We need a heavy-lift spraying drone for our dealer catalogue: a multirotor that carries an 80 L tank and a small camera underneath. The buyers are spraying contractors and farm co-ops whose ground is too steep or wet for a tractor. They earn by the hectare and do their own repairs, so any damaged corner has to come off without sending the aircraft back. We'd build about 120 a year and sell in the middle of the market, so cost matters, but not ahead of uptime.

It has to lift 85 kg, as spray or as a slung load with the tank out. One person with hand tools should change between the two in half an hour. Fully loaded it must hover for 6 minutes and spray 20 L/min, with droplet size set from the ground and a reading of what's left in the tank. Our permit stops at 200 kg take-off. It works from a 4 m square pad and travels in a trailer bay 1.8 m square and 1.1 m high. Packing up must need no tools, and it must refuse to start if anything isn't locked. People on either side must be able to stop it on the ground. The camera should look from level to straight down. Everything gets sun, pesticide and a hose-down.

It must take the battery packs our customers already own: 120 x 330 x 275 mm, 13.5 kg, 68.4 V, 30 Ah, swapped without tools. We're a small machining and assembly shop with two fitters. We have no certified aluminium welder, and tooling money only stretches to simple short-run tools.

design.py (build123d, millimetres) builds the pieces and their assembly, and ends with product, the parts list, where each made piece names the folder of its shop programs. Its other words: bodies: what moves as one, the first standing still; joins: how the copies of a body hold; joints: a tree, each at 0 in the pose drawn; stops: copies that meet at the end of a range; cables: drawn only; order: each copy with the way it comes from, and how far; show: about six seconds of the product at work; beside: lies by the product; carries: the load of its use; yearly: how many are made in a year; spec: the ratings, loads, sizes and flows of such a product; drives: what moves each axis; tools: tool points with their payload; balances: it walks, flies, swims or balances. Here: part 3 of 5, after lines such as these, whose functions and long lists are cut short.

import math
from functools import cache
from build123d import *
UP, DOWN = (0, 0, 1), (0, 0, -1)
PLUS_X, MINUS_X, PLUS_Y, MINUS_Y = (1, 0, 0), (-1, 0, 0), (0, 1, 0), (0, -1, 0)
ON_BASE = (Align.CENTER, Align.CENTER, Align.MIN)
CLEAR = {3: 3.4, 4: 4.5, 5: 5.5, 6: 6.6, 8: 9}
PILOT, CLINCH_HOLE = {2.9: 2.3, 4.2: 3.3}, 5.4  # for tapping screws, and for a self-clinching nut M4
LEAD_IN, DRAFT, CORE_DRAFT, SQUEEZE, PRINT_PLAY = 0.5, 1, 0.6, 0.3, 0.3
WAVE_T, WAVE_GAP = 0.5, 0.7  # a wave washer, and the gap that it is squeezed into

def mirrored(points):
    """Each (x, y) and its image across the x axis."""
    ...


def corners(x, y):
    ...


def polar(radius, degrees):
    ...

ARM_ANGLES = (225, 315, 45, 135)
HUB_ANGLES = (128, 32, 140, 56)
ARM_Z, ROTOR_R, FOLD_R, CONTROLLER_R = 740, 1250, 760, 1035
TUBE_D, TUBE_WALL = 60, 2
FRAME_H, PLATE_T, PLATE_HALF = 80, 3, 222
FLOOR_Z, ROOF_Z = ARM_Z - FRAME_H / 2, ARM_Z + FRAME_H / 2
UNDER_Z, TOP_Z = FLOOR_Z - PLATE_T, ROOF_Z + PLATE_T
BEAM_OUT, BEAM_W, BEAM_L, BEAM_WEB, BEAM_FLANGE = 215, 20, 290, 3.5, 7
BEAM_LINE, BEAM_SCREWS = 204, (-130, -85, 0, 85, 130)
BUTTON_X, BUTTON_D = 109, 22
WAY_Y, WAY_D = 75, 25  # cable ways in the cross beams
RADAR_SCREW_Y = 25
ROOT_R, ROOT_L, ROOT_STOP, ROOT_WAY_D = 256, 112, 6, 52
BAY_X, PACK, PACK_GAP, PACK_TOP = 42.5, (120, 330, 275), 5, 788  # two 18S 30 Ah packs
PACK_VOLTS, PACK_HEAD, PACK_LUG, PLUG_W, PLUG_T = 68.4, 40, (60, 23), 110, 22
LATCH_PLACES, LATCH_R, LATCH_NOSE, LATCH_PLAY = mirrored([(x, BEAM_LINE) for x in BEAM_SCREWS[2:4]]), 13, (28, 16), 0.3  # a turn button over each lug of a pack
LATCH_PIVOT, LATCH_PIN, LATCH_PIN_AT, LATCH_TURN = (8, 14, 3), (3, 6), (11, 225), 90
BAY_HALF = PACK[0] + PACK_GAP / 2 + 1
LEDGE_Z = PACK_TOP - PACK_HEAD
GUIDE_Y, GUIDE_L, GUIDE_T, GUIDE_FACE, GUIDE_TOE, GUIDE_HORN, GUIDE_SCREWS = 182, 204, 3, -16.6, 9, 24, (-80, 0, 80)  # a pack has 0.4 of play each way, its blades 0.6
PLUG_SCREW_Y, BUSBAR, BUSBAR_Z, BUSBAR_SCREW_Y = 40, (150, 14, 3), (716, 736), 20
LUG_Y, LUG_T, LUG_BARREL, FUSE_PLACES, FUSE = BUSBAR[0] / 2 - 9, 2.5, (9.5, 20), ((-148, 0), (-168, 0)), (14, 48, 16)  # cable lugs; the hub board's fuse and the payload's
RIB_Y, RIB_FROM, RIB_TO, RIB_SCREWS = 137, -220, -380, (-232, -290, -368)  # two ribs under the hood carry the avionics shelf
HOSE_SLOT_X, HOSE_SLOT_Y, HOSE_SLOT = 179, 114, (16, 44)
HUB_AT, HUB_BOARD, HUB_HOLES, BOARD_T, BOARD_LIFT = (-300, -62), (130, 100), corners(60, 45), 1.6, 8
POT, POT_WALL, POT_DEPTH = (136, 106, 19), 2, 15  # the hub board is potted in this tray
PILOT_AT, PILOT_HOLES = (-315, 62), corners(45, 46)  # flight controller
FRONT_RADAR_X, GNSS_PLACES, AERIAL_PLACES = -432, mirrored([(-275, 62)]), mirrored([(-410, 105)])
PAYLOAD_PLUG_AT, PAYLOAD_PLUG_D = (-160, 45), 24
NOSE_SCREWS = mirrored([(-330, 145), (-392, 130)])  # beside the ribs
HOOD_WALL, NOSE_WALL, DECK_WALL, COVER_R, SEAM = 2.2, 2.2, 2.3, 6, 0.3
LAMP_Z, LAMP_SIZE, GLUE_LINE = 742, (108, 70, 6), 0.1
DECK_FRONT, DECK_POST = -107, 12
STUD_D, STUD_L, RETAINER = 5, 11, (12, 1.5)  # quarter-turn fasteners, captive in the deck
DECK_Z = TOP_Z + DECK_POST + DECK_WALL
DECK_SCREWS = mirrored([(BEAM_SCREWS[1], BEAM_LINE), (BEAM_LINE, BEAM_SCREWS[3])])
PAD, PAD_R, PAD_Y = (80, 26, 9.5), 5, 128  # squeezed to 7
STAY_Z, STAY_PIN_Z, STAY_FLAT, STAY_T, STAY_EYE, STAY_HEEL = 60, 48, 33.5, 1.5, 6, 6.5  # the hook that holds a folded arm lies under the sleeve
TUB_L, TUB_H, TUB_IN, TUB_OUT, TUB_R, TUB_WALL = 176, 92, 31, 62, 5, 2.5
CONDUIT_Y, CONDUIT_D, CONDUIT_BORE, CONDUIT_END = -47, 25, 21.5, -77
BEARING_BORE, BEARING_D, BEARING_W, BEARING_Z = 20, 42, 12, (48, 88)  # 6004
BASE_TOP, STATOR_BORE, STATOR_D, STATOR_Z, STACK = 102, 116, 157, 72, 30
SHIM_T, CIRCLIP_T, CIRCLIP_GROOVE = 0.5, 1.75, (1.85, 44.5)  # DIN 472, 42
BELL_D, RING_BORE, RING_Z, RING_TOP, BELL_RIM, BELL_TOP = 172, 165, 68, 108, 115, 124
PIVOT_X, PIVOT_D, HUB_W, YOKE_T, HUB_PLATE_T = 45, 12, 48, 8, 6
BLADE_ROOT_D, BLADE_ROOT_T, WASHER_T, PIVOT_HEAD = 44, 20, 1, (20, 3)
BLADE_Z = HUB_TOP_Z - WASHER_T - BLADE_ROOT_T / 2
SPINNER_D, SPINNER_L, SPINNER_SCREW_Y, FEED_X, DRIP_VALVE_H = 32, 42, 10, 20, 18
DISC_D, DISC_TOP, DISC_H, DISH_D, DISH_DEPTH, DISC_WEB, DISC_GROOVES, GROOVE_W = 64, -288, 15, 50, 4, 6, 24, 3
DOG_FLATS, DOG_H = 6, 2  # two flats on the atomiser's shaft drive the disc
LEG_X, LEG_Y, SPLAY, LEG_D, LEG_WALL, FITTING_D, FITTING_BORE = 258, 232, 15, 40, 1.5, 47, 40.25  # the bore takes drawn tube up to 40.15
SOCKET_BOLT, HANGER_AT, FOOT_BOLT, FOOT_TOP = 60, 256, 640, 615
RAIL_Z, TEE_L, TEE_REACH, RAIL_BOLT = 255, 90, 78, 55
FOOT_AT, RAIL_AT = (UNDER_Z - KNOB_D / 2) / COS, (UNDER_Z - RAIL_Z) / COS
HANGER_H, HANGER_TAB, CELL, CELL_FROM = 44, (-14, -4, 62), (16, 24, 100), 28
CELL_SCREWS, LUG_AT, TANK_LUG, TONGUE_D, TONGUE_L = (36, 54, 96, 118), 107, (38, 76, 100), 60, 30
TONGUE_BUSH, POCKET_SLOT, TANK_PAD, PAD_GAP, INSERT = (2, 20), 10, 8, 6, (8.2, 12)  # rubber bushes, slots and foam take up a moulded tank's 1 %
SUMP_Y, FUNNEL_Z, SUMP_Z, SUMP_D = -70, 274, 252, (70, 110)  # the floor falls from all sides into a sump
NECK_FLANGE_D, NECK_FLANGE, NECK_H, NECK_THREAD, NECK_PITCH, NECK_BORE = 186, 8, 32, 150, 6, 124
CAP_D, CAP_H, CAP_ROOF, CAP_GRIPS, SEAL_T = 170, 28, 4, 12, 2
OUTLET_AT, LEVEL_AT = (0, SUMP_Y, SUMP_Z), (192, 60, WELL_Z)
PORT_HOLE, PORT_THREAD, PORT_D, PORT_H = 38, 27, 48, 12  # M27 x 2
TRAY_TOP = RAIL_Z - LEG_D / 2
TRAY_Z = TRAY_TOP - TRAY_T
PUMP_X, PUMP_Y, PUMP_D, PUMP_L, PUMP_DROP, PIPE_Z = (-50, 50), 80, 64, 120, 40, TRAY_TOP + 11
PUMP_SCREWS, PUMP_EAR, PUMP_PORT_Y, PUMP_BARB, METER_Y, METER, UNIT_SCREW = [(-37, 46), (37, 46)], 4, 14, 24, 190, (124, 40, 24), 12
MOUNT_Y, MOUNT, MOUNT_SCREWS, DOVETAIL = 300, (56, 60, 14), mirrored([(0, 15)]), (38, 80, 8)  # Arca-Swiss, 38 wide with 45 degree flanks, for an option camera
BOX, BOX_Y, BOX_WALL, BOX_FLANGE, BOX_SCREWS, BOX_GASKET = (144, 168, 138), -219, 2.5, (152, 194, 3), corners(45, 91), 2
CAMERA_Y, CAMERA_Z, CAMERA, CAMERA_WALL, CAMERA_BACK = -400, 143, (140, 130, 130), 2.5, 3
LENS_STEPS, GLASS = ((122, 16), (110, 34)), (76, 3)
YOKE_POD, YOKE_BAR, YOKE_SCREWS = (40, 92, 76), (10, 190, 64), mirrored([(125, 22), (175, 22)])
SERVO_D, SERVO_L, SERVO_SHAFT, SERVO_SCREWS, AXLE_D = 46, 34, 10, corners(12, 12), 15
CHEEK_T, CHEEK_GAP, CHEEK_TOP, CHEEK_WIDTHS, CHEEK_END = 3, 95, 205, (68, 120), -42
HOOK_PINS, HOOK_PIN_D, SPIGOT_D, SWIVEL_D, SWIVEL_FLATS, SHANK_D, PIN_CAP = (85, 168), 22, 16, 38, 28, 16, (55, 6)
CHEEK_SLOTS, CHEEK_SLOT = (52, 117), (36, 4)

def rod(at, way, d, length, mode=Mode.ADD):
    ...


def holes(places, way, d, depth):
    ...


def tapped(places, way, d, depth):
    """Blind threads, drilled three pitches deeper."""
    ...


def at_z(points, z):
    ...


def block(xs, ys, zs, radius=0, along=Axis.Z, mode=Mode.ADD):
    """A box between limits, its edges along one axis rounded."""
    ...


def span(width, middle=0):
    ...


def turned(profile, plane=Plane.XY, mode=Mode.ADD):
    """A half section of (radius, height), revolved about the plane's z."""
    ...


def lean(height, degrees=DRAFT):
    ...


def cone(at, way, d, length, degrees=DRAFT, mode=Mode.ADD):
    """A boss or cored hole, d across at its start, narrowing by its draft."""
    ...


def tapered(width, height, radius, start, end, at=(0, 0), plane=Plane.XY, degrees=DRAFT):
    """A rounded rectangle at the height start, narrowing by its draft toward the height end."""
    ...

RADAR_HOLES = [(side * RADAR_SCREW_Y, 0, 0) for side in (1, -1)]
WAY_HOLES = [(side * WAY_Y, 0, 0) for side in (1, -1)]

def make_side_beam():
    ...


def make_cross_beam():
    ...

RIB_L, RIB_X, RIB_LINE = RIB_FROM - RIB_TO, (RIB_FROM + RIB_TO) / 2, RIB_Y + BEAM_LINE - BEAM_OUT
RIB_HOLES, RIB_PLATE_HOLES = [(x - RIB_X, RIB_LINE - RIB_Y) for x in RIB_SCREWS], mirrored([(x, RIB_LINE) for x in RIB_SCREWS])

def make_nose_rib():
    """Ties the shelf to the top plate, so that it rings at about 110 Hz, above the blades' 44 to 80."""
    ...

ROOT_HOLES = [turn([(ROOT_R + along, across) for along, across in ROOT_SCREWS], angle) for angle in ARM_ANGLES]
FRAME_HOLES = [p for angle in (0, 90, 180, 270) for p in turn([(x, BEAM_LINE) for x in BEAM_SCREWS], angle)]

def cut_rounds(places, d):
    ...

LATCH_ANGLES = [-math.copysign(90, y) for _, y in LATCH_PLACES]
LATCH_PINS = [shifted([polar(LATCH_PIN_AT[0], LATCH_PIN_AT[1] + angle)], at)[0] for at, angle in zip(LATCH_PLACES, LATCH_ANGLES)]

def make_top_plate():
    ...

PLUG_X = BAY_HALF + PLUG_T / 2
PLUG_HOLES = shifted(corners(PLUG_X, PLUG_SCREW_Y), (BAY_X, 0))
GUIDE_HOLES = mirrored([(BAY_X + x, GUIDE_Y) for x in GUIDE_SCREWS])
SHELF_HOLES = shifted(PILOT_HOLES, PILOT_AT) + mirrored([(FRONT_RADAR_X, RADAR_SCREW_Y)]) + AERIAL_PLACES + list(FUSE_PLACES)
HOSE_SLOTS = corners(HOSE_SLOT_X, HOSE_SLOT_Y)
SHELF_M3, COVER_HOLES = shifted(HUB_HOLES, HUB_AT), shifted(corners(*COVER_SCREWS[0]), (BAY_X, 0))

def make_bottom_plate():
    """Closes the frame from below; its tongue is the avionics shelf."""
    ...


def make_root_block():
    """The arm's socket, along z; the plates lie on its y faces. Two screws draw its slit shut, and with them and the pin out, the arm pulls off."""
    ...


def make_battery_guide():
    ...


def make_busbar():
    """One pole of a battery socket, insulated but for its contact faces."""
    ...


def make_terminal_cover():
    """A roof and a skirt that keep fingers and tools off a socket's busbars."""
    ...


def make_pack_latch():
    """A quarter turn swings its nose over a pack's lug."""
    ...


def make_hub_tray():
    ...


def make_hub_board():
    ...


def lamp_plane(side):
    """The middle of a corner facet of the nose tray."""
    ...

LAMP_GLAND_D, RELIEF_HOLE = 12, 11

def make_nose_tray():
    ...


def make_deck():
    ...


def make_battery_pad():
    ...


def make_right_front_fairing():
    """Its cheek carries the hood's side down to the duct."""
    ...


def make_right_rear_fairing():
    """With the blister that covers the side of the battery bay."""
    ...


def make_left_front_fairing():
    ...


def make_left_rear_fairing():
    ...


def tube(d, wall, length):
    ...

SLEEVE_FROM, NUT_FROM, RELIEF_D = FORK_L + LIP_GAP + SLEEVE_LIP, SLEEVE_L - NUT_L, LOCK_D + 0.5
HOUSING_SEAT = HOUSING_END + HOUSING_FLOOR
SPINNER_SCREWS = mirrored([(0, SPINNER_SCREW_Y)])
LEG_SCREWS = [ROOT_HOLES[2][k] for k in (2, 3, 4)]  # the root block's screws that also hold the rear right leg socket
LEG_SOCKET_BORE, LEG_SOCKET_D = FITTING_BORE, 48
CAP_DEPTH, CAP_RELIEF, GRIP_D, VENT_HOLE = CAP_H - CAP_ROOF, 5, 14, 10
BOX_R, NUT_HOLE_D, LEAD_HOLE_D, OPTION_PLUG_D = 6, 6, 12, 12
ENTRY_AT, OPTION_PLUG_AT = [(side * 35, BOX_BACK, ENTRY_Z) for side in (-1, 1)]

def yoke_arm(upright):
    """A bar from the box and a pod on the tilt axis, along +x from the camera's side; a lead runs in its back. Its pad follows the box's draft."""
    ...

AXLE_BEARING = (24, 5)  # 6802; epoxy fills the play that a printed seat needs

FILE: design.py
@cache
def make_idle_arm():
    with BuildPart() as part:
        add(yoke_arm(1))
        block((0, 8), span(36), span(YOKE_POD[2] - 6))
        holes([(0, 0, 0)], PLUS_X, AXLE_BEARING[0] + PRINT_PLAY, AXLE_BEARING[1] + 1)
        holes([(0, 0, 0)], PLUS_X, AXLE_BEARING[0] - 3, 8)
    return part.part


SHELL_FRONT, SHELL_BACK, SHELL_R = -CAMERA[1] / 2, CAMERA[1] / 2 - CAMERA_BACK, 6
LENS_FRONT, WINDOW_SEAT_D = SHELL_FRONT - LENS_STEPS[1][1], GLASS[0] + 0.3
CORE, CORE_SCREWS, SLED_T = (52, 96, 58), mirrored([(0, 25)]), 4  # the zoom block
SHELL_SCREWS = [(x, SHELL_BACK - 7, lean(7, CORE_DRAFT) - CAMERA[2] / 2) for x in (-40, 40)]


def shell_body(wall=0):
    with BuildPart() as body:
        add(tapered(CAMERA[0] - 2 * wall, CAMERA[2] - 2 * wall, SHELL_R - wall, -SHELL_BACK, -SHELL_FRONT - wall, plane=Plane.XZ, degrees=CORE_DRAFT))
        fillet(body.faces().sort_by(Axis.Y)[0].edges(), 3 - wall)
        for d, reach in LENS_STEPS:
            cone((0, SHELL_FRONT + wall, 0), MINUS_Y, d - 2 * wall, reach)
    return body.part


def camera_shell():
    """As moulded. Its origin lies on the tilt axis; it looks along -y."""
    with BuildPart() as part:
        add(shell_body())
        add(shell_body(CAMERA_WALL), mode=Mode.SUBTRACT)
        cone((0, LENS_FRONT, 0), PLUS_Y, WINDOW_SEAT_D + 2 * CAMERA_WALL, GLASS[1] + CAMERA_WALL)
        cone((0, LENS_FRONT, 0), PLUS_Y, WINDOW_SEAT_D, GLASS[1], mode=Mode.SUBTRACT)
        cone((0, LENS_FRONT, 0), PLUS_Y, GLASS[0] - 10, GLASS[1] + CAMERA_WALL, mode=Mode.SUBTRACT)
    return part.part


@cache
def make_camera_shell():
    with BuildPart() as part:
        add(camera_shell())
        holes([(0, 0, 0)], PLUS_X, AXLE_D + 0.1, CAMERA[0])
        holes([(0, 0, 0)], MINUS_X, SERVO_SHAFT + 0.2, CAMERA[0])
        holes([(x, y, z - 1) for x, y, z in SHELL_SCREWS], UP, CLEAR[3], 5)
    return part.part


def d_section(d):
    with BuildSketch() as section:
        Circle(d / 2)
        with Locations((0, d - 1.5)):
            Rectangle(d, d, mode=Mode.SUBTRACT)
    return section.sketch


@cache
def make_camera_chassis():
    """The camera's back, with a sled for the zoom block and an arm to each hub. The shell slides over it."""
    w, h, rim = CAMERA[0] - 2 * CAMERA_WALL - 0.6, CAMERA[2] - 2 * CAMERA_WALL - 0.6, (SHELL_BACK - 12, SHELL_BACK)
    hub, floor = w / 2 - lean(CAMERA[1] / 2, CORE_DRAFT), -CORE[2] / 2
    with BuildPart() as part:
        block(span(CAMERA[0]), (SHELL_BACK, CAMERA[1] / 2), span(CAMERA[2]), SHELL_R, Axis.Y)
        chamfer(part.faces().sort_by(Axis.Y)[-1].edges(), 2)
        block(span(w), rim, span(h), SHELL_R - CAMERA_WALL, Axis.Y)
        block(span(w - 4), rim, span(h - 4), 2, Axis.Y, Mode.SUBTRACT)
        block(span(36), (-35, SHELL_BACK), (floor - SLED_T, floor))
        for side in (1, -1):
            block((side * 15, side * 18), (-10, SHELL_BACK), (floor - 14, floor))
            block((side * (hub - 4), side * hub), (0, SHELL_BACK), span(26))
            rod((side * hub, 0, 0), (-side, 0, 0), 26, 10)
        for x, y, _ in SHELL_SCREWS:
            block(span(8, x), rim, (-h / 2, 11 - h / 2))
            holes([(x, y, -h / 2)], UP, PILOT[2.9], 9)
        holes(at_z(CORE_SCREWS, floor), DOWN, CLEAR[4], SLED_T)
        holes([(0, 0, 0)], PLUS_X, AXLE_D + PRINT_PLAY, w)
        extrude(Plane.YZ * d_section(SERVO_SHAFT + PRINT_PLAY), amount=w, dir=MINUS_X, mode=Mode.SUBTRACT)
    return part.part


BEZEL_OUTSIDE = [(43, 11), (47, 9), (47, 4), (52, 2), (52, 0)]
BEZEL_INSIDE = [(39, 11), (27, 2), (27, 0)]


@cache
def make_lens_bezel():
    """Shades the window and holds it in."""
    with BuildPart() as part:
        turned(BEZEL_OUTSIDE + BEZEL_INSIDE[::-1])
    return part.part


AXLE_IN, AXLE_COLLAR, AXLE_OUT, AXLE_BORE = 14, 3, 6, 10
AXLE_OUTSIDE = [(AXLE_D / 2 - LEAD_IN, -AXLE_IN), (AXLE_D / 2, LEAD_IN - AXLE_IN), (AXLE_D / 2, 0), (8.75, 0), (8.75, AXLE_COLLAR), (AXLE_D / 2, AXLE_COLLAR),
                (AXLE_D / 2, AXLE_COLLAR + AXLE_OUT - LEAD_IN), (AXLE_D / 2 - LEAD_IN, AXLE_COLLAR + AXLE_OUT)]


@cache
def make_camera_axle():
    """Hollow, for the camera's lead."""
    with BuildPart() as part:
        turned([(AXLE_BORE / 2, -AXLE_IN), *AXLE_OUTSIDE, (AXLE_BORE / 2, AXLE_COLLAR + AXLE_OUT)])
    return part.part


# ======== Hook block ========
# For slung loads the tank slides out, and the block hangs by its top pin below the tray, in a standard four-leg sling 800 long that is shackled to the lifting eyes.
# The sling is the operator's lifting tackle

def cheek_outline():
    low, high = (w / 2 for w in CHEEK_WIDTHS)
    with BuildSketch() as outline:
        Polygon((low, CHEEK_END), (high, CHEEK_TOP), (-high, CHEEK_TOP), (-low, CHEEK_END), align=None)
        fillet(outline.vertices().group_by(Axis.Y)[0], 16)
        fillet(outline.vertices().group_by(Axis.Y)[-1], 6)
        cut_rounds([(0, y) for y in (0, *HOOK_PINS)], SPIGOT_D + 0.3)
        with Locations(*[(0, y) for y in CHEEK_SLOTS]):
            SlotOverall(*CHEEK_SLOT, rotation=90, mode=Mode.SUBTRACT)
    return outline.sketch


@cache
def make_hook_cheek():
    with BuildPart() as part:
        extrude(cheek_outline(), amount=CHEEK_T, dir=UP)
    return part.part


SPIGOT_END, PIN_THREAD = CHEEK_GAP / 2 + CHEEK_T - 0.2, 17


def shouldered(d):
    return [(SPIGOT_D / 2 - LEAD_IN, SPIGOT_END), (SPIGOT_D / 2, SPIGOT_END - LEAD_IN), (SPIGOT_D / 2, CHEEK_GAP / 2), (d / 2, CHEEK_GAP / 2)]


def spacer_pin(d):
    with BuildPart() as part:
        turned([(0, SPIGOT_END), *shouldered(d), *[(r, -z) for r, z in shouldered(d)[::-1]], (0, -SPIGOT_END)])
        for side in (1, -1):
            tapped([(0, 0, side * SPIGOT_END)], (0, 0, -side), 8, PIN_THREAD)
    return part.part


@cache
def make_hook_pin():
    return spacer_pin(HOOK_PIN_D)


SWIVEL_SEAT_D = 32


@cache
def make_swivel_block():
    with BuildPart() as part:
        add(spacer_pin(SWIVEL_D))
        holes([(0, SWIVEL_D, 0)], MINUS_Y, SHANK_D + 0.2, 2 * SWIVEL_D)
        for side in (1, -1):
            block(span(SWIVEL_D), (side * SWIVEL_FLATS / 2, side * SWIVEL_D), span(SWIVEL_SEAT_D), mode=Mode.SUBTRACT)
    return part.part


CAP_SINK = [(9, PIN_CAP[1]), (4.25, PIN_CAP[1] - 4.75), (4.25, 0)]
PIN_CAP_OUTSIDE = [(PIN_CAP[0] / 2 - 2, PIN_CAP[1]), (PIN_CAP[0] / 2, PIN_CAP[1] - 2), (PIN_CAP[0] / 2, 0)]


@cache
def make_pin_cap():
    with BuildPart() as part:
        turned(PIN_CAP_OUTSIDE + CAP_SINK[::-1])
    return part.part


# ======== Standard parts ========

HEADS = {"ISO4762": {3: (5.5, 3), 4: (7, 4), 5: (8.5, 5), 6: (10, 6), 8: (13, 8)}, "ISO7380": {3: (5.7, 1.65), 4: (7.6, 2.2), 5: (9.5, 2.75), 6: (10.5, 3.3), 8: (14, 4.4)},
         "TAPPING": {2.9: (5.5, 2.4), 4.2: (8, 3.5)}, "ISO10642": {8: (17.9, 4.95)}}
NUTS = {5: (8, 4.7, 6.2), 10: (16, 8.4, 11.4), 16: (24, 14.8, 19.6)}


def hexagon(across, z, height, mode=Mode.ADD):
    with BuildSketch(Plane.XY.offset(z)) as outline:
        RegularPolygon(across / 2, 6, major_radius=False)
    extrude(outline.sketch, amount=height, mode=mode)


@cache
def screw(name):
    """A standard screw by its name; the shank points to -z."""
    kind, size = name.split()
    d, length = map(float, size.lstrip("M").split("x"))
    r, tip = d / 2, (2.2 if kind == "TAPPING" else 0.5)
    shank = [(0, -length), (0.4 if kind == "TAPPING" else r - 0.5, -length), (r, tip - length)]
    across, high = HEADS[kind][d] if kind in HEADS else (d, 0)
    head = {"ISO4762": [(r, 0), (across / 2, 0), (across / 2, 0.9 * high), (0.45 * across, high)], "ISO4026": [(r, 0)], "ISO10642": [(r, -high), (across / 2, 0)]}.get(
        kind, [(r, 0), (across / 2, 0), (across / 2, 0.2 * high), (0.4 * across, 0.7 * high), (0.24 * across, high)])
    top = head[-1][1]
    with BuildPart() as part:
        turned(shank + head + [(0, top)])
        hexagon(d * (0.75 if kind == "ISO4762" else 0.55), top, -0.4 * d, Mode.SUBTRACT)
    return part.part


@cache
def lock_nut(d):
    across, height, overall = NUTS[d]
    with BuildPart() as part:
        hexagon(across, 0, height)
        rod((0, 0, 0), UP, across * 0.9, overall)
        holes([(0, 0, 0)], UP, d, overall)
    return part.part


@cache
def ring(outer, inner, height):
    """A washer, bush, shim or bearing ring that stands on z = 0."""
    return tube(outer, (outer - inner) / 2, height)


@cache
def disc(d, height):
    with BuildPart() as part:
        Cylinder(d / 2, height, align=ON_BASE)
    return part.part


@cache
def make_sleeve_ring():
    with BuildPart() as part:
        Torus(TUBE_D / 2 + 1, 1)
    return part.part


@cache
def make_circlip():
    with BuildPart() as part:
        add(ring(CIRCLIP_GROOVE[1], 37.5, CIRCLIP_T))
        block((0, BEARING_D), span(6), (0, CIRCLIP_T), mode=Mode.SUBTRACT)
    return part.part


@cache
def grommet(hole_d, panel):
    with BuildPart() as part:
        r = hole_d / 2
        turned([(r - 2, 1.5), (r + 3, 1.5), (r + 3, 0), (r, 0), (r, -panel), (r + 3, -panel), (r + 3, -panel - 1.5), (r - 2, -panel - 1.5)])
    return part.part


@cache
def sealing_grommet(hole_d, leads, squeeze):
    """Squeezed into a wall of the payload box; it grips each lead in a hole of its own. leads: (place, diameter)."""
    with BuildPart() as part:
        r = hole_d / 2
        turned([(0, 1.5), (r + 1.5, 1.5), (r + 1.5, 0), (r + squeeze, 0), (r + squeeze, -BOX_WALL), (r + squeeze + 0.2, -BOX_WALL), (r - 0.5, -BOX_WALL - 1.5), (0, -BOX_WALL - 1.5)])
        for at, d in leads:
            holes([(*at, 1.5)], DOWN, d, BOX_WALL + 3)
    return part.part


@cache
def make_slot_grommet():
    (width, length), radius = HOSE_SLOT, 6
    with BuildPart() as part:
        block(span(width), span(length), (-PLATE_T, 0), radius)
        for zs in ((0, 1.5), (-PLATE_T - 1.5, -PLATE_T)):
            block(span(width + 6), span(length + 6), zs, radius + 3)
        block(span(width - 4), span(length - 4), (-PLATE_T - 2, 2), radius - 2, mode=Mode.SUBTRACT)
    return part.part


@cache
def make_vent_valve():
    """Buttons into the cap; its lips open inward only."""
    with BuildPart() as part:
        r, under = VENT_HOLE / 2, -CAP_ROOF
        turned([(r - 2, 1.5), (r + 2, 1.5), (r + 2, 0), (r, 0), (r, under), (r + 1, under), (r - 1, under - 3), (0.5, under - 12), (0, under - 12), (0, under - 10), (r - 2, under - 2)])
    return part.part


@cache
def make_clinch_nut():
    with BuildPart() as part:
        turned([(2, -0.9), (CLINCH_HOLE / 2, -0.9), (CLINCH_HOLE / 2, 0), (3.95, 0), (3.95, 2), (2, 2)])
    return part.part

@cache
def make_cable_lug():
    """Its tongue lies on z = 0, and its barrel points along x."""
    start, end = LUG_BARREL
    with BuildPart() as part:
        block((-7, start + 2), span(12), (0, LUG_T), 2)
        rod((start, 0, 5), PLUS_X, 9.6, end - start)
        holes([(0, 0, 0)], UP, CLEAR[5] - 0.2, LUG_T)
    return part.part


@cache
def make_fuse_holder():
    with BuildPart() as part:
        block(span(FUSE[0]), span(FUSE[1]), (0, FUSE[2]), 3)
        block(span(FUSE[0] - 2), span(26), (FUSE[2], FUSE[2] + 12), 3)
        holes([(0, 0, 0)], UP, 4, 9)
    return part.part


@cache
def make_deck_stud():
    with BuildPart() as part:
        turned([(0, -STUD_L), (STUD_D / 2, -STUD_L), (STUD_D / 2, 0), (12, 0), (12, 5), (11, 6), (0, 6)])
        holes([(*polar(13, a), 0) for a in range(0, 360, 30)], UP, 4, 6)
    return part.part


@cache
def make_deck_catch():
    with BuildPart() as part:
        hexagon(10, 0, DECK_POST - RETAINER[1])
        rod((0, 0, 0), DOWN, 5, 9)
        holes([(0, 0, DECK_POST + DECK_WALL - STUD_L)], UP, STUD_D + 0.1, STUD_L)
    return part.part


@cache
def shoulder_screw(d, length, shoulder, pivot):
    """Its shoulder stands on z = 0. pivot: the shoulder's diameter, the head's, and the head's height."""
    r, head, top = pivot[0] / 2, pivot[1] / 2, shoulder + pivot[2]
    with BuildPart() as part:
        turned([(0, -length), (d / 2, -length), (d / 2, 0), (r, 0), (r, shoulder), (head, shoulder), (head, top - 0.5), (head - 0.5, top), (0, top)])
        hexagon(0.6 * d, top, -0.5 * d, Mode.SUBTRACT)
    return part.part


PIVOT_SEAT = PIVOT_HEAD[1] + 0.5
PIVOT_SHOULDER, PIVOT_THREAD = 32, 13


@cache
def make_blade_bolt():
    with BuildPart() as part:
        r = PIVOT_D / 2 - 0.02
        turned([(0, PIVOT_HEAD[1]), (PIVOT_HEAD[0] / 2, PIVOT_HEAD[1]), (PIVOT_HEAD[0] / 2, 0), (r, 0), (r, -PIVOT_SHOULDER), (5, -PIVOT_SHOULDER),
                (5, -PIVOT_SHOULDER - PIVOT_THREAD), (0, -PIVOT_SHOULDER - PIVOT_THREAD)])
        hexagon(6, PIVOT_HEAD[1], -5, Mode.SUBTRACT)
    return part.part



SLOTS, MAGNETS, END_TURNS = 36, 42, 6


@cache
def make_stator():
    with BuildPart() as part:
        with BuildSketch(Plane.XY.offset(STATOR_Z)):
            Circle(STATOR_D / 2)
            with PolarLocations(STATOR_D / 2, SLOTS):
                Rectangle(6, 3, mode=Mode.SUBTRACT)
        extrude(amount=STACK)
        holes([(0, 0, STATOR_Z)], UP, STATOR_BORE, STACK)
        for z in (STATOR_Z - END_TURNS, STATOR_Z + STACK):
            add(Pos(0, 0, z) * ring(STATOR_D - 6, STATOR_BORE + 8, END_TURNS))
        block((STATOR_BORE / 2 - 1, STATOR_BORE / 2 + 3), span(4.1), (STATOR_Z, STATOR_Z + 7), mode=Mode.SUBTRACT)
    return part.part


@cache
def make_magnet_ring():
    with BuildPart() as part:
        add(Pos(0, 0, RING_Z) * ring(BELL_D, RING_BORE, RING_TOP - RING_Z))
        with BuildSketch(Plane.XY.offset(STATOR_Z)):
            with PolarLocations(STATOR_D / 2 + 0.8, MAGNETS):
                Rectangle(4, 10, align=(Align.MIN, Align.CENTER))
        extrude(amount=STACK)
    return part.part


MODULE = (150, 70, 4)


@cache
def make_controller_module():
    """Power stage on an aluminium-cored board, z away from the heat sink: transistors, capacitors, terminals."""
    with BuildPart() as part:
        block(span(MODULE[0]), span(MODULE[1]), (0, MODULE[2]), 4)
        with Locations((45, 0, MODULE[2])), GridLocations(16, 20, 3, 3):
            Box(11, 14, 2.4, align=ON_BASE)
        for y in (-22, 0, 22):
            rod((-70, y, MODULE[2] + 8.5), PLUS_X, 18, 40)
        block((-8, 16), span(30), (MODULE[2], 8))
        block((66, 74), span(30), (MODULE[2], 26))
    return part.part


SPINNER_SHOULDER = DISC_TOP - DISH_DEPTH - DOG_H


@cache
def make_spinner_case():
    with BuildPart() as part:
        turned([(4.2, HOUSING_SEAT), (SPINNER_D / 2, HOUSING_SEAT), (SPINNER_D / 2, HOUSING_SEAT + SPINNER_L - 1), (SPINNER_D / 2 - 1, HOUSING_SEAT + SPINNER_L),
                (0, HOUSING_SEAT + SPINNER_L), (0, HOUSING_SEAT + 36), (4.2, HOUSING_SEAT + 36)])
        holes([(0, 0, HOUSING_SEAT + 8)], UP, 18.4, 26)
        holes(at_z(SPINNER_SCREWS, HOUSING_SEAT), UP, 3, 6)
    return part.part


@cache
def make_spinner_rotor():
    with BuildPart() as part:
        z = HOUSING_SEAT
        turned([(0, z + 35.9), (4.15, z + 35.9), (4.15, z + 33.9), (9, z + 33.9), (9, z + 8.1), (4.15, z + 8.1), (4.15, SPINNER_SHOULDER), (2.5, SPINNER_SHOULDER),
                (2.5, SPINNER_SHOULDER - 11), (0, SPINNER_SHOULDER - 11)])
        for side in (1, -1):
            block(span(10), (side * DOG_FLATS / 2, side * 5), (SPINNER_SHOULDER, SPINNER_SHOULDER + DOG_H + 1), mode=Mode.SUBTRACT)
    return part.part


@cache
def make_conduit():
    """From the controller to the motor pod, in the rotor's frame."""
    start = CONTROLLER_R - ROTOR_R + TUB_L / 2 - 4
    with BuildPart() as part:
        rod((start, CONDUIT_Y, 0), PLUS_X, CONDUIT_D - 0.1, CONDUIT_END - start)
        holes([(start, CONDUIT_Y, 0)], PLUS_X, CONDUIT_BORE, CONDUIT_END - start)
    return part.part


@cache
def make_drip_valve():
    """A barb with a spring-loaded poppet: it opens at 0.5 bar, so that an arm's hose stays full when its pump stops."""
    with BuildPart() as part:
        turned([(1.5, -5), (2.5, -5), (2.5, 0), (3.5, 0), (3.5, 8), (3, 8), (3, 12), (3.5, 12), (2.7, DRIP_VALVE_H), (1.5, DRIP_VALVE_H)])
        hexagon(7, 0, 8)
        holes([(0, 0, 0)], UP, 3, 8)
    return part.part


@cache
def lamp(width, height, depth, lenses):
    """A sealed lamp on a flat back, its lead in a stub behind."""
    with BuildPart() as part:
        block(span(width), span(height), (0, depth), 5)
        with Locations((0, 0, depth)), GridLocations(0, (height - 6) / lenses, 1, lenses):
            Box(width - 14, (height - 6) / lenses - 5, 2.4)
        rod((0, 0, 0), DOWN, LAMP_GLAND_D - 0.4, 6)
    return part.part


PLUG_BLADE, PLUG_LINE, PLUG_PLAY, PLUG_LEAD_IN = (6, 28, 16), BAY_HALF + 9, 0.6, 2
POLES, SIGNAL_PINS, SIGNAL_PIN = mirrored([(PLUG_LINE, 27)]), mirrored([(PLUG_LINE, 2.5), (PLUG_LINE, 7.5)]), (2, 10)  # the stop loop and CAN; they meet after the blades


def plunger(xs, ys, zs, lead_in, radius=0):
    """A block with its lower edges chamfered."""
    with BuildPart() as part:
        block(xs, ys, zs, radius)
        chamfer(part.faces().sort_by(Axis.Z)[0].edges(), lead_in)
    add(part.part)


@cache
def make_battery():
    """The rear pack, in the bay's frame; its head overhangs the socket, and a handle and its start button lie in its top."""
    xs = (PACK_GAP / 2, PACK_GAP / 2 + PACK[0])
    middle = sum(xs) / 2
    with BuildPart() as part:
        plunger(xs, span(PACK[1]), (PACK_TOP - PACK[2], PACK_TOP), 10, 16)
        plunger(span(PACK_LUG[0], middle), span(PACK[1] + 2 * PACK_LUG[1]), (LEDGE_Z, TOP_Z - LATCH_PLAY), 4)
        block((middle, BAY_HALF + PLUG_T), span(PLUG_W), (LEDGE_Z, PACK_TOP), 4)
        for x, y in POLES:
            plunger(span(PLUG_BLADE[0], x), span(PLUG_BLADE[1], y), (LEDGE_Z - PLUG_BLADE[2], LEDGE_Z), PLUG_LEAD_IN)
        for x, y in SIGNAL_PINS:
            rod((x, y, LEDGE_Z), DOWN, *SIGNAL_PIN)
        block(span(74, middle), span(130), (PACK_TOP - 34, PACK_TOP), 10, mode=Mode.SUBTRACT)
        block(span(20, middle), span(140), (PACK_TOP - 12, PACK_TOP))
        rod((middle, 90, PACK_TOP), UP, 16, 1.5)
    return part.part


SOCKET_FACE, TERMINAL_DEPTH = BAY_HALF + PLUG_T, 7.8
SOCKET_TERMINALS = [(SOCKET_FACE, side * BUSBAR_SCREW_Y, z) for z in BUSBAR_Z for side in (1, -1)]


@cache
def make_battery_socket():
    """Its sprung contacts float behind funnels, so that the guides and not the blades take a pack's side load."""
    slot = [size + 2 * PLUG_PLAY for size in PLUG_BLADE[:2]]
    with BuildPart() as part:
        block((BAY_HALF, SOCKET_FACE), span(PLUG_W), (FLOOR_Z, LEDGE_Z), 3)
        for x, y in POLES:
            block(span(slot[0], x), span(slot[1], y), (LEDGE_Z - PLUG_BLADE[2] - 1, LEDGE_Z), mode=Mode.SUBTRACT)
            add(tapered(*[size + 2 * PLUG_LEAD_IN for size in slot], PLUG_LEAD_IN + 0.5, LEDGE_Z, LEDGE_Z - PLUG_LEAD_IN, (x, y), degrees=45), mode=Mode.SUBTRACT)
        holes(at_z(SIGNAL_PINS, LEDGE_Z), DOWN, SIGNAL_PIN[0] + 2 * PLUG_PLAY, SIGNAL_PIN[1] + 1)
        holes(SOCKET_TERMINALS, MINUS_X, 5, TERMINAL_DEPTH)
        holes(at_z(mirrored([(PLUG_X, PLUG_SCREW_Y)]), FLOOR_Z), UP, 4, 9)
    return part.part


AUTOPILOT, PILOT_SOCKETS = (150, 80, 30), [(x, y) for x in (-38, -60) for y in (24, 0, -24)]


@cache
def make_flight_controller():
    """A finned, sealed case on four ears, with six sockets on top and six antenna jacks at one end; its inertial units hang on dampers inside."""
    length, width, height = AUTOPILOT
    with BuildPart() as part:
        block(span(length), span(width), (0, height - 8), 6)
        with Locations((23, 0, height - 8)), GridLocations(0, 7, 1, 11):
            Box(length - 60, 2, 8, align=ON_BASE)
        for x, y in PILOT_HOLES:
            rod((x, y, 0), UP, 14, 8)
        holes(at_z(PILOT_HOLES, 0), UP, 4, 8)
        for x, y in PILOT_SOCKETS:
            rod((x, y, height - 8), UP, 18, 8)
        for k in range(6):
            rod((length / 2, 12 * k - 30, 12), PLUS_X, 8, 10)
    return part.part


@cache
def make_potting():
    """Fills the hub board's tray up to the collars of its plugs."""
    with BuildPart() as part:
        block(span(POT[0] - 2 * POT_WALL), span(POT[1] - 2 * POT_WALL), (0, POT_DEPTH))
        block(span(HUB_BOARD[0]), span(HUB_BOARD[1]), (BOARD_LIFT, BOARD_LIFT + BOARD_T), mode=Mode.SUBTRACT)
        holes(at_z(HUB_HOLES, 0), UP, 6.4, POT_DEPTH)
    return part.part


RADAR = (18, 84, 56)


@cache
def make_radar():
    """It looks along +x, and is tapped at the back and underneath."""
    with BuildPart() as part:
        block((0, RADAR[0]), span(RADAR[1]), span(RADAR[2]), 8, Axis.X)
        chamfer(part.faces().sort_by(Axis.X)[-1].edges(), 2)
        holes([(0, side * RADAR_SCREW_Y, 0) for side in (1, -1)], PLUS_X, 4, 9)
        holes([(RADAR[0] / 2, side * RADAR_SCREW_Y, -RADAR[2] / 2) for side in (1, -1)], UP, 4, 9)
    return part.part


@cache
def make_gnss_antenna():
    with BuildPart() as part:
        turned([(0, -12), (6, -12), (6, 0), (28, 0), (28, 12), (22, 20), (0, 22)])
    return part.part


@cache
def panel_nut(d, across, height):
    with BuildPart() as part:
        hexagon(across, 0, height)
        holes([(0, 0, 0)], UP, d, height)
    return part.part


@cache
def make_radio_antenna():
    with BuildPart() as part:
        turned([(0, 0), (11, 0), (11, 10), (8, 14), (7, 70), (0, 72)])
        holes([(0, 0, 0)], UP, 4, 9)
    return part.part


@cache
def panel_part(d, head, reach):
    """A button or socket with a bezel on z = 0 and a threaded body behind the panel."""
    with BuildPart() as part:
        turned([(0, -reach), (d / 2, -reach), (d / 2, 0), (d / 2 + 4, 0), (d / 2 + 3, head), (d / 2 - 1, head), (d / 2 - 1, head - 1), (0, head - 1)])
    return part.part


TEE_DROP = 16


@cache
def make_hose_tee():
    """One delivery hose in from below, two arm hoses out; it hangs by its ear."""
    with BuildPart() as part:
        block((-8, 40), span(16), (-4, 0), 3)
        block((20, 40), span(20), (-TEE_DROP - 8, 0), 3)
        rod((30, -28, -TEE_DROP), PLUS_Y, 6.5, 56)
        rod((30, 0, -TEE_DROP), DOWN, 12, 28)
        holes([(30, -28, -TEE_DROP)], PLUS_Y, 4.5, 56)
        holes([(30, 0, -TEE_DROP)], DOWN, 9, 28)
        holes([(0, 0, 0)], DOWN, CLEAR[5], 4)
    return part.part


@cache
def make_load_cell():
    """A bending beam, in the leg's frame."""
    xs = (HANGER_TAB[1], HANGER_TAB[1] + CELL[0])
    with BuildPart() as part:
        block(xs, (-CELL_FROM - CELL[2], -CELL_FROM), span(CELL[1]))
        holes([(xs[0], -y, 0) for y in CELL_SCREWS], PLUS_X, CLEAR[6], CELL[0])
        holes([(xs[0], -y, 0) for y in (70, 80)], PLUS_X, 15, CELL[0])
    return part.part


@cache
def make_strainer():
    with BuildPart() as part:
        r = NECK_BORE / 2
        turned([(0, -110), (r - 12, -110), (r - 1, -3), (r + 3.5, -3), (r + 3.5, -0.5), (r - 2, -0.5), (r - 2, -3), (r - 13, -109), (0, -109)])
        holes([(*polar(27, a), -110) for a in range(0, 360, 60)], UP, 22, 1)  # mesh panels
    return part.part


PORT_SEAT, PUMP_Z = SQUEEZE - PORT_H - SEAL_T, TRAY_Z - PUMP_DROP  # beyond a port's seal
PORT_FACE, FILTER_REACH, PORT_STUB = SUMP_Z + PORT_SEAT, 30, 15


@cache
def make_outlet_filter():
    """Its threaded stub swivels, so that it screws into the tank's port with the bowl standing still. A shut-off valve, a strainer bowl with a drain cock, and one suction spigot for each pump."""
    low, half = PUMP_Z - PORT_FACE, PUMP_X[1] + 12
    with BuildPart() as part:
        turned([(0, PORT_STUB), (PORT_THREAD / 2, PORT_STUB), (PORT_THREAD / 2, 0), (22, 0), (22, low + 20), (26, low + 16), (26, low - 16), (20, low - 22), (7, low - 22), (7, low - 40), (0, low - 40)])
        rod((-half, 0, low), PLUS_X, 26, 2 * half)
        for x in PUMP_X:
            rod((x, 0, low), PLUS_Y, 19, FILTER_REACH)
        for z, reach, lever in ((low + 26, 28, 36), (low - 31, 12, 20)):
            rod((0, 0, z), MINUS_Y, 8, reach)
            block(span(lever), (-reach - 3, -reach), span(9, z), 1)
        holes([(0, 0, PORT_STUB)], DOWN, 20, PORT_STUB - low + 14)
        holes([(3 - half, 0, low)], PLUS_X, 20, 2 * half - 6)
        holes([(x, 0, low) for x in PUMP_X], PLUS_Y, 15, FILTER_REACH)
    return part.part


@cache
def make_level_sensor():
    """A float on a reed stem that hangs through the port."""
    with BuildPart() as part:
        turned([(0, -26), (19, -26), (19, 0), (PORT_THREAD / 2, 0), (PORT_THREAD / 2, PORT_STUB), (4, PORT_STUB), (4, 185), (11.5, 185), (11.5, 215), (4, 215), (4, 220), (0, 220)])
    return part.part


IMPELLER_Y = (6, 24)


@cache
def make_pump_body():
    """Along y from its inlet face; the outlet rises through the tray to a barb."""
    rise = PIPE_Z - PUMP_Z
    with BuildPart() as part:
        rod((0, 0, 0), PLUS_Y, PUMP_D, 46)
        rod((0, 46, 0), PLUS_Y, PUMP_D - 12, PUMP_L - 46)
        rod((0, 0, 0), MINUS_Y, 19, 20)
        block(span(40), span(16, PUMP_SCREWS[0][1]), (10, PUMP_DROP), 3)
        block(span(2 * PUMP_SCREWS[1][0] + 12), span(16, PUMP_SCREWS[0][1]), (PUMP_DROP - PUMP_EAR, PUMP_DROP), 3)
        rod((0, PUMP_PORT_Y, 0), UP, 16, rise + 8)
        rod((0, PUMP_PORT_Y, rise), PLUS_Y, 12, PUMP_BARB)
        holes([(0, -20, 0)], PLUS_Y, 15, 30)
        holes([(0, IMPELLER_Y[0] - 0.1, 0)], PLUS_Y, 50.4, IMPELLER_Y[1] - IMPELLER_Y[0] + 0.2)
        holes([(0, IMPELLER_Y[1], 0)], PLUS_Y, 8.1, 80)
        holes([(0, PUMP_PORT_Y, 0)], UP, 11, rise + 5.5)
        holes([(0, PUMP_PORT_Y, rise)], PLUS_Y, 9, PUMP_BARB)
        holes(at_z(PUMP_SCREWS, PUMP_DROP), DOWN, CLEAR[4], PUMP_EAR)
    return part.part


@cache
def make_pump_impeller():
    with BuildPart() as part:
        rod((0, IMPELLER_Y[0], 0), PLUS_Y, 20, IMPELLER_Y[1] - IMPELLER_Y[0])
        rod((0, IMPELLER_Y[1], 0), PLUS_Y, 8, 79)
        with Locations(*[Pos(0, sum(IMPELLER_Y) / 2, 0) * Rot(0, a, 0) for a in range(0, 180, 45)]):
            Box(49.6, IMPELLER_Y[1] - IMPELLER_Y[0], 3)
    return part.part


@cache
def make_flow_meter():
    """It stands on the tray, with a barb at both ends of each channel."""
    (width, length, height), z = METER, PIPE_Z - TRAY_TOP
    with BuildPart() as part:
        block(span(width), span(length), (0, height), 5)
        for x in PUMP_X:
            rod((x, -length / 2 - 12, z), PLUS_Y, 12, length + 24)
        holes([(x, -length, z) for x in PUMP_X], PLUS_Y, 9, 2 * length)
        holes([(side * UNIT_SCREW, 0, 0) for side in (1, -1)], UP, 4, 8)
    return part.part


YOKE_X = BOX[0] / 2
SERVO_BACK = YOKE_POD[0] - 4


@cache
def make_tilt_case():
    with BuildPart() as part:
        rod((SERVO_BACK - SERVO_L, 0, 0), PLUS_X, SERVO_D, SERVO_L)
        holes([(0, 0, 0)], PLUS_X, SERVO_SHAFT + 0.1, 24)
        holes([(8, 0, 0)], PLUS_X, 26.1, 12)
        holes([(SERVO_BACK, y, z) for y, z in SERVO_SCREWS], MINUS_X, 3, 7)
    return part.part


@cache
def make_tilt_output():
    with BuildPart() as part:
        rod((-2, 0, 0), PLUS_X, SERVO_SHAFT, 25.9)
        rod((8.05, 0, 0), PLUS_X, 26, 11.9)
        extrude(Plane.YZ.offset(-2) * d_section(SERVO_SHAFT), amount=13, dir=MINUS_X)
    return part.part


@cache
def make_camera_core():
    with BuildPart() as part:
        block(span(CORE[0]), (-CORE[1] / 2, CORE[1] / 2), span(CORE[2]), 4, Axis.Y)
        rod((0, -CORE[1] / 2, 0), MINUS_Y, 48, -LENS_FRONT - CORE[1] / 2 - 9)
        holes(at_z(CORE_SCREWS, -CORE[2] / 2), UP, 4, 9)
    return part.part


def dovetail(play=0):
    """Along y, its wide face on z = 0."""
    half, height = DOVETAIL[0] / 2 + play, DOVETAIL[2]
    side = [(half, 0), (half, 1), (half - 3.5, 4.5), (half - 3.5, height)]
    with BuildSketch(Plane.XZ, mode=Mode.PRIVATE) as section:
        Polygon(*side, *[(-x, z) for x, z in reversed(side)], align=None)
    return extrude(section.sketch, amount=DOVETAIL[1] / 2, both=True, mode=Mode.PRIVATE)


@cache
def make_camera_mount():
    """Its back lies on z = 0; the knob draws one jaw in on an option camera's foot."""
    width, length, height = MOUNT
    with BuildPart() as part:
        block(span(width), span(length), (0, height), 4)
        add(Pos(0, 0, height - 4.5) * dovetail(0.2), mode=Mode.SUBTRACT)
        rod((width / 2, 0, height / 2 + 1), PLUS_X, height, 18)
        holes(at_z(MOUNT_SCREWS, 0), UP, 4, 8)
    return part.part


@cache
def make_option_camera():
    """A second sensor head; it looks along -y. It hangs by its foot in the mount under the tray, and its lead goes to the socket on the payload box."""
    with BuildPart() as part:
        block(span(180), (-60, 0), (0, 150))
        chamfer(part.edges().filter_by(Axis.Z).group_by(Axis.Y)[0], 22)
        block(span(164), (0, 100), (0, 142), 6, Axis.Y)
        turned([(0, 0), (62, 0), (62, 16), (54, 20), (54, 36), (44, 38), (42, 30), (24, 28), (0, 32)], Plane((0, -60, 75), z_dir=MINUS_Y))
        for z in (95, 122):
            rod((78, -48, z), (1, -1, 0), 16, 3)
        for y in (10, 66):  # the seams of its top cover
            block(span(164), span(3, y), (140, 142), mode=Mode.SUBTRACT)
        add(Pos(0, 15, -DOVETAIL[2]) * dovetail())
        rod((50, 100, 30), PLUS_Y, 16, 8)  # its plug
    return part.part


HOOK_COLLAR, HOOK_TOP = SWIVEL_FLATS / 2 + 0.3, 38
# along the middle of the hook: x, z, heading in degrees, half its depth, half its thickness
HOOK_ROWS = ((0, -45, 270, 14, 13), (-1, -70, 262, 14, 13), (-14, -95, 225, 16, 13), (-40, -116, 225, 17, 14), (-55, -148, 270, 19, 15), (-41, -186, 312, 19, 15),
             (0, -204, 360, 18, 15), (37, -190, 402, 17, 13), (55, -160, 430, 13, 10), (64, -126, 440, 3, 2.5))


@cache
def make_press_nut():
    """Its flange lies on z = 0, and its shank points down."""
    with BuildPart() as part:
        turned([(2, -2.3), (NUT_HOLE_D / 2 + 0.04, -2.3), (NUT_HOLE_D / 2 + 0.04, 0), (4.5, 0), (4.5, 5), (2, 5)])
    return part.part


@cache
def make_lug_insert():
    with BuildPart() as part:
        cone((0, 0, INSERT[1]), DOWN, *INSERT)
        holes([(0, 0, 0)], UP, 6, INSERT[1])
    return part.part


@cache
def make_tongue_bush():
    """Stretched over a lug's tongue, behind the pad."""
    wall, length = TONGUE_BUSH
    bore = TONGUE_D - 2 * lean(TANK_PAD)
    with BuildPart() as part:
        cone((0, 0, TANK_PAD), UP, bore + 2 * wall, length)
        cone((0, 0, TANK_PAD), UP, bore - 0.1, length, mode=Mode.SUBTRACT)
    return part.part


@cache
def make_hook():
    """A forged shank hook, its shank up the z axis."""
    sections = []
    for x, z, heading, depth, thick in HOOK_ROWS:
        run, rise = polar(1, heading)
        sections.append(Wire([Edge.make_ellipse(depth, thick, Plane((x, 0, z), x_dir=(-rise, 0, run), z_dir=(run, 0, rise)))]))
    with BuildPart() as part:
        add(Solid.make_loft(sections))
        turned([(0, -54), (16, -54), (18, -50), (18, -40), (15, -36), (15, -HOOK_COLLAR), (SHANK_D / 2, -HOOK_COLLAR), (SHANK_D / 2, HOOK_TOP), (0, HOOK_TOP)])
    return part.part

# ======== Where things sit ========

def facing(at, way, x_dir=None):
    """A place whose z points that way: a screw's head, a nut's top."""
    return Plane(at, x_dir=x_dir, z_dir=way).location


def heads(points, way):
    return [facing(at, way) for at in points]


def each(frames, places):
    return [frame * place for frame in frames for place in places]


def along_arm(r):
    return facing((r, 0, 0), PLUS_X, PLUS_Y)


HALF_TURN = Rot(0, 0, 180)
ARMS = [Rot(0, 0, angle) * Pos(0, 0, ARM_Z) for angle in ARM_ANGLES]
FORKS, LUGS = each(ARMS, [facing((FOLD_R, 0, 0), MINUS_X, UP)]), each(ARMS, [facing((FOLD_R, 0, 0), PLUS_X, DOWN)])
SLEEVES = each(ARMS, [along_arm(FOLD_R - SLEEVE_FROM)])
CONTROLLERS, MOTORS = each(ARMS, [Pos(CONTROLLER_R, 0, 0)]), each(ARMS, [Pos(ROTOR_R, 0, 0)])
HUBS = [Pos(motor.position) * Rot(0, 0, angle) for motor, angle in zip(MOTORS, HUB_ANGLES)]
BLADES = [Rot(0, 0, angle) * Pos(PIVOT_X, 0, BLADE_Z) for angle in (0, 180)]
PACKS = [Pos(BAY_X, 0, 0) * Rot(0, 0, angle) for angle in (180, 0)]
GUIDES = each(PACKS, [Pos(0, -GUIDE_Y, FLOOR_Z) * HALF_TURN])
TERMINALS = each(PACKS, [facing((SOCKET_FACE + BUSBAR[2], side * LUG_Y, z), PLUS_X, (0, side, 0)) for z in BUSBAR_Z for side in (1, -1)])
LINKED = (1, 2, 4, 7)  # the terminals that also take a link's lug: minus on the right, plus on the left
LATCHES = [Pos(x, y, TOP_Z) * Rot(0, 0, angle) for (x, y), angle in zip(LATCH_PLACES, LATCH_ANGLES)]
STAYS = each(ARMS, [Pos(FOLD_R - STAY_Z, 0, STAY_FLAT)])
ENDS = [HALF_TURN, Location()]  # front, rear
HANDS = (1, -1, 1, -1)
LEGS = [side * Pos(hand * LEG_X, LEG_Y, UNDER_Z) * Rot(SPLAY, 0, 0) for side, hand in zip((HALF_TURN, HALF_TURN, Location(), Location()), HANDS)]
HANGERS = [leg * Pos(0, 0, -HANGER_AT) * Rot(0, 90 - 90 * hand, 0) for leg, hand in zip(LEGS, HANDS)]
TEES = [leg * Pos(0, 0, -RAIL_AT) * Rot(0, 90 + 90 * hand, 0) for leg, hand in zip(LEGS, HANDS)]
FEET = each(LEGS, [Pos(0, 0, -FOOT_AT)])
LEG_BOLTS = [(leg * Pos(0, 0, -SOCKET_BOLT), LEG_SOCKET_D) for leg in LEGS] + [(hanger * Rot(0, 0, 90), FITTING_D) for hanger in HANGERS] \
    + [(leg * Pos(0, 0, -FOOT_BOLT) * Rot(0, 0, 90), FITTING_D) for leg in LEGS]
TEE_BOLTS = each(TEES, [Location(), Pos(RAIL_BOLT, 0, 0)])
EYES = [leg * facing((0, -(FITTING_D + PLATE_T + hand * PLATE_T) / 2, -RAIL_AT), (0, hand, 0), (-hand, 0, 0)) for leg, hand in zip(LEGS, HANDS)]
PORTS = [facing(OUTLET_AT, UP, PLUS_X), facing(LEVEL_AT, DOWN, PLUS_X)]
ENTRY, OPTION_PLUG = [facing(at, (0, 1, -lean(1, CORE_DRAFT)), PLUS_X) for at in (ENTRY_AT, OPTION_PLUG_AT)]
HUB_FLOOR, IN_GAP = FLOOR_Z + POT_WALL, Pos(0, 0, (WAVE_GAP - WAVE_T) / 2)
FOOT_BOLT_SEAT = math.sqrt((LEG_D / 2 - LEG_WALL) ** 2 - (HEADS["ISO7380"][5][0] / 2) ** 2)  # where the head's rim meets the inside of the bar
LEG_SOCKET_HOLES = [(sx * x, sy * y) for sx, sy in ((-1, -1), (1, -1), (1, 1), (-1, 1)) for x, y in LEG_SCREWS]
BUTTONS = [facing((BUTTON_X, side * BEAM_OUT, ARM_Z), (0, side, 0)) for side in (-1, 1)]
CROSS_BEAMS = each(ENDS, [Pos(BEAM_OUT, 0, ARM_Z) * Rot(0, 0, -90)])
PUMPS = [Pos(x, PUMP_Y, PUMP_Z) for x in PUMP_X]
TILT = Pos(0, CAMERA_Y, CAMERA_Z)
DRIVE_SIDE, IDLE_SIDE = TILT * Pos(-YOKE_X, 0, 0) * Rot(0, 180, 0), TILT * Pos(YOKE_X, 0, 0)
SEAL_Z = NECK_H - SQUEEZE
CAP_Z = SEAL_Z + SEAL_T - CAP_DEPTH
HOOK_BLOCK = Pos(800, -860, CHEEK_GAP / 2 + CHEEK_T + PIN_CAP[1]) * Rot(0, 0, -34) * Rot(-90, 0, 0)
CHEEK_SIDES = [HOOK_BLOCK * facing((0, side * CHEEK_GAP / 2, 0), (0, side, 0), (-side, 0, 0)) for side in (-1, 1)]
PIN_CAPS = each(CHEEK_SIDES, [Pos(0, y, CHEEK_T) for y in (0, HOOK_PINS[1])])


def without(points, others):
    return [p for p in points if all(math.dist(p, q) > 1 for q in others)]


ALL_ROOT_HOLES = [p for group in ROOT_HOLES for p in group]
DUCT_HOLES = [(x, side * BEAM_LINE) for side in (-1, 1) for x in BEAM_SCREWS] + [(-BEAM_LINE, 0), (BEAM_LINE, 0)]

if __name__ == "__main__":
    assembly = Compound(children=[
        Pos(0, 0, UNDER_Z) * make_bottom_plate(),  # Bottom plate-1
        Pos(0, 0, ROOF_Z) * make_top_plate(),  # Top plate-1
        Pos(0, -BEAM_OUT, ARM_Z) * Rot(180, 0, 0) * make_side_beam(),  # Side beam-1
        Pos(0, BEAM_OUT, ARM_Z) * make_side_beam(),  # Side beam-2
        *[at * make_cross_beam() for at in CROSS_BEAMS],  # Cross beam
        *[at * grommet(WAY_D, BEAM_WEB) for at in each(CROSS_BEAMS, heads(WAY_HOLES, PLUS_Y))],  # Grommet
        *[at * make_root_block() for at in each(ARMS, [along_arm(ROOT_R)])],  # Root block
        *[at * make_nose_rib() for at in (Pos(RIB_X, RIB_Y, ARM_Z), Pos(RIB_X, -RIB_Y, ARM_Z) * Rot(180, 0, 0))],  # Nose rib
        *[at * screw("ISO7380 M5x10") for at in heads(at_z(without(FRAME_HOLES, DUCT_HOLES) + RIB_PLATE_HOLES, UNDER_Z), DOWN)],  # Lower beam screw
        *[at * screw("ISO7380 M5x10") for at in heads(at_z(without(FRAME_HOLES, DECK_SCREWS + LATCH_PLACES) + RIB_PLATE_HOLES, TOP_Z), UP)],  # Upper beam screw
        *[at * screw("ISO7380 M6x14") for at in heads(at_z(without(ALL_ROOT_HOLES, LEG_SOCKET_HOLES + corners(*ROOT_HOLES[2][5])), UNDER_Z), DOWN)],  # Lower root screw
        *[at * screw("ISO7380 M6x14") for at in heads(at_z(ALL_ROOT_HOLES, TOP_Z), UP)],  # Upper root screw
        *[at * panel_part(BUTTON_D, 3, 15) for at in BUTTONS],  # Stop button
        *[at * Pos(0, 0, -BEAM_WEB - 3) * panel_nut(BUTTON_D, 25, 3) for at in BUTTONS],  # Button nut
        Pos(0, 0, 0) * make_left_front_fairing(),  # Left front fairing-1
        Pos(0, 0, 0) * make_left_rear_fairing(),  # Left rear fairing-1
        Pos(0, 0, 0) * make_right_front_fairing(),  # Right front fairing-1
        Pos(0, 0, 0) * make_right_rear_fairing(),  # Right rear fairing-1
        *[end * Pos(BEAM_LINE, 0, UNDER_Z) * make_hose_tee() for end in ENDS],  # Hose tee
        *[at * screw("ISO7380 M5x14") for at in heads(at_z(DUCT_HOLES, UNDER_Z - 4), DOWN)],  # Fairing screw

        *[at * make_battery_socket() for at in PACKS],  # Battery socket
        *[at * make_busbar() for at in each(PACKS, [facing((SOCKET_FACE, 0, z), PLUS_X, PLUS_Y) for z in BUSBAR_Z])],  # Busbar
        *[at * screw("ISO7380 M5x10") for at in each(PACKS, heads([(x + BUSBAR[2], y, z) for x, y, z in SOCKET_TERMINALS], PLUS_X))],  # Busbar screw
        *[at * make_cable_lug() for at in TERMINALS],  # Cable lug
        *[at * Pos(0, 0, LUG_T) * screw("ISO7380 M5x16") for at in TERMINALS],  # Terminal bolt
        *[TERMINALS[k] * facing((0, 0, -BUSBAR[2]), DOWN, PLUS_X) * make_cable_lug() for k in LINKED],  # Link lug
        *[at * facing((0, 0, -BUSBAR[2] - LUG_T * (k in LINKED)), DOWN) * lock_nut(5) for k, at in enumerate(TERMINALS)],  # Terminal nut
        *[at * make_terminal_cover() for at in PACKS],  # Terminal cover
        *[at * screw("TAPPING 2.9x9.5") for at in heads(at_z(COVER_HOLES, UNDER_Z), DOWN)],  # Cover screw
        Pos(*FUSE_PLACES[0], FLOOR_Z) * make_fuse_holder(),  # Feed fuse-1
        Pos(*FUSE_PLACES[1], FLOOR_Z) * make_fuse_holder(),  # Payload fuse-1
        *[Pos(x, y, FLOOR_Z) * make_slot_grommet() for x, y in HOSE_SLOTS],  # Hose grommet
        *[at * screw("ISO7380 M4x10") for at in heads(at_z(PLUG_HOLES, UNDER_Z), DOWN)],  # Socket screw
        *[at * make_battery_guide() for at in GUIDES],  # Battery guide

        *[at * screw("ISO7380 M4x8") for at in heads(at_z(GUIDE_HOLES, UNDER_Z), DOWN)],  # Guide screw
        *[at * make_clinch_nut() for at in each(GUIDES, [Pos(x, 0, GUIDE_T) for x in GUIDE_SCREWS])],  # Guide nut
        *[at * make_battery() for at in PACKS],  # Battery
        *[at * make_pack_latch() for at in LATCHES],  # Pack latch
        *[at * Pos(0, 0, PLATE_T) * IN_GAP * ring(16, 8.4, WAVE_T) for at in LATCHES],  # Latch washer
        *[at * shoulder_screw(5, 10, PLATE_T + WAVE_GAP, LATCH_PIVOT) for at in LATCHES],  # Latch pivot
        *[Pos(x, y, ROOF_Z) * disc(*LATCH_PIN) for x, y in LATCH_PINS],  # Latch pin
        Pos(0, 0, 0) * make_deck(),  # Deck-1
        *[at * make_battery_pad() for at in each(PACKS, [Pos((PACK[0] + PACK_GAP) / 2, side * PAD_Y, DECK_Z - DECK_WALL - PAD[2]) for side in (1, -1)])],  # Battery pad
        *[Pos(x, y, TOP_Z) * make_deck_catch() for x, y in DECK_SCREWS],  # Deck catch
        *[Pos(x, y, DECK_Z) * make_deck_stud() for x, y in DECK_SCREWS],  # Deck stud
        *[Pos(x, y, TOP_Z + DECK_POST - RETAINER[1]) * ring(RETAINER[0], STUD_D, RETAINER[1]) for x, y in DECK_SCREWS],  # Stud retainer

        Pos(*HUB_AT, FLOOR_Z) * make_hub_tray(),  # Hub tray-1
        Pos(*HUB_AT, HUB_FLOOR + BOARD_LIFT) * make_hub_board(),  # Hub board-1
        Pos(*HUB_AT, HUB_FLOOR) * make_potting(),  # Potting-1
        *[Pos(x, y, HUB_FLOOR) * panel_nut(3, 5.5, BOARD_LIFT) for x, y in SHELF_M3],  # Board spacer
        *[at * screw("ISO7380 M3x8") for at in heads(at_z(SHELF_M3, UNDER_Z), DOWN)],  # Spacer screw
        *[at * screw("ISO7380 M3x6") for at in heads(at_z(SHELF_M3, HUB_FLOOR + BOARD_LIFT + BOARD_T), UP)],  # Hub board screw
        Pos(*PILOT_AT, FLOOR_Z) * HALF_TURN * make_flight_controller(),  # Flight controller-1
        Pos(FRONT_RADAR_X + RADAR[0] / 2, 0, FLOOR_Z + RADAR[2] / 2) * HALF_TURN * make_radar(),  # Radar-1
        Pos(BEAM_OUT, 0, ARM_Z) * make_radar(),  # Radar-2
        *[Pos(x, y, FLOOR_Z) * make_radio_antenna() for x, y in AERIAL_PLACES],  # Radio antenna
        *[at * screw("ISO7380 M4x10") for at in heads(at_z(SHELF_HOLES, UNDER_Z), DOWN)],  # Shelf screw
        *[CROSS_BEAMS[1] * facing((x, -BEAM_WEB, z), MINUS_Y) * screw("ISO7380 M4x10") for x, _, z in RADAR_HOLES],  # Radar screw
        *[Pos(x, y, TOP_Z) * make_gnss_antenna() for x, y in GNSS_PLACES],  # RTK antenna
        *[Pos(x, y, ROOF_Z - 4) * panel_nut(12, 17, 4) for x, y in GNSS_PLACES],  # Antenna nut
        facing((*PAYLOAD_PLUG_AT, UNDER_Z), DOWN) * panel_part(PAYLOAD_PLUG_D, 14, 16),  # Payload socket-1
        Pos(*PAYLOAD_PLUG_AT, FLOOR_Z) * panel_nut(PAYLOAD_PLUG_D, 28, 4),  # Payload socket nut-1
        Pos(0, 0, 0) * make_nose_tray(),  # Nose tray-1
        *[lamp_plane(side).offset(GLUE_LINE).location * lamp(*LAMP_SIZE, 3) for side in (-1, 1)],  # Headlamp
        *[at * screw("ISO7380 M4x8") for at in heads(at_z(NOSE_SCREWS, UNDER_Z - NOSE_WALL), DOWN)],  # Nose screw
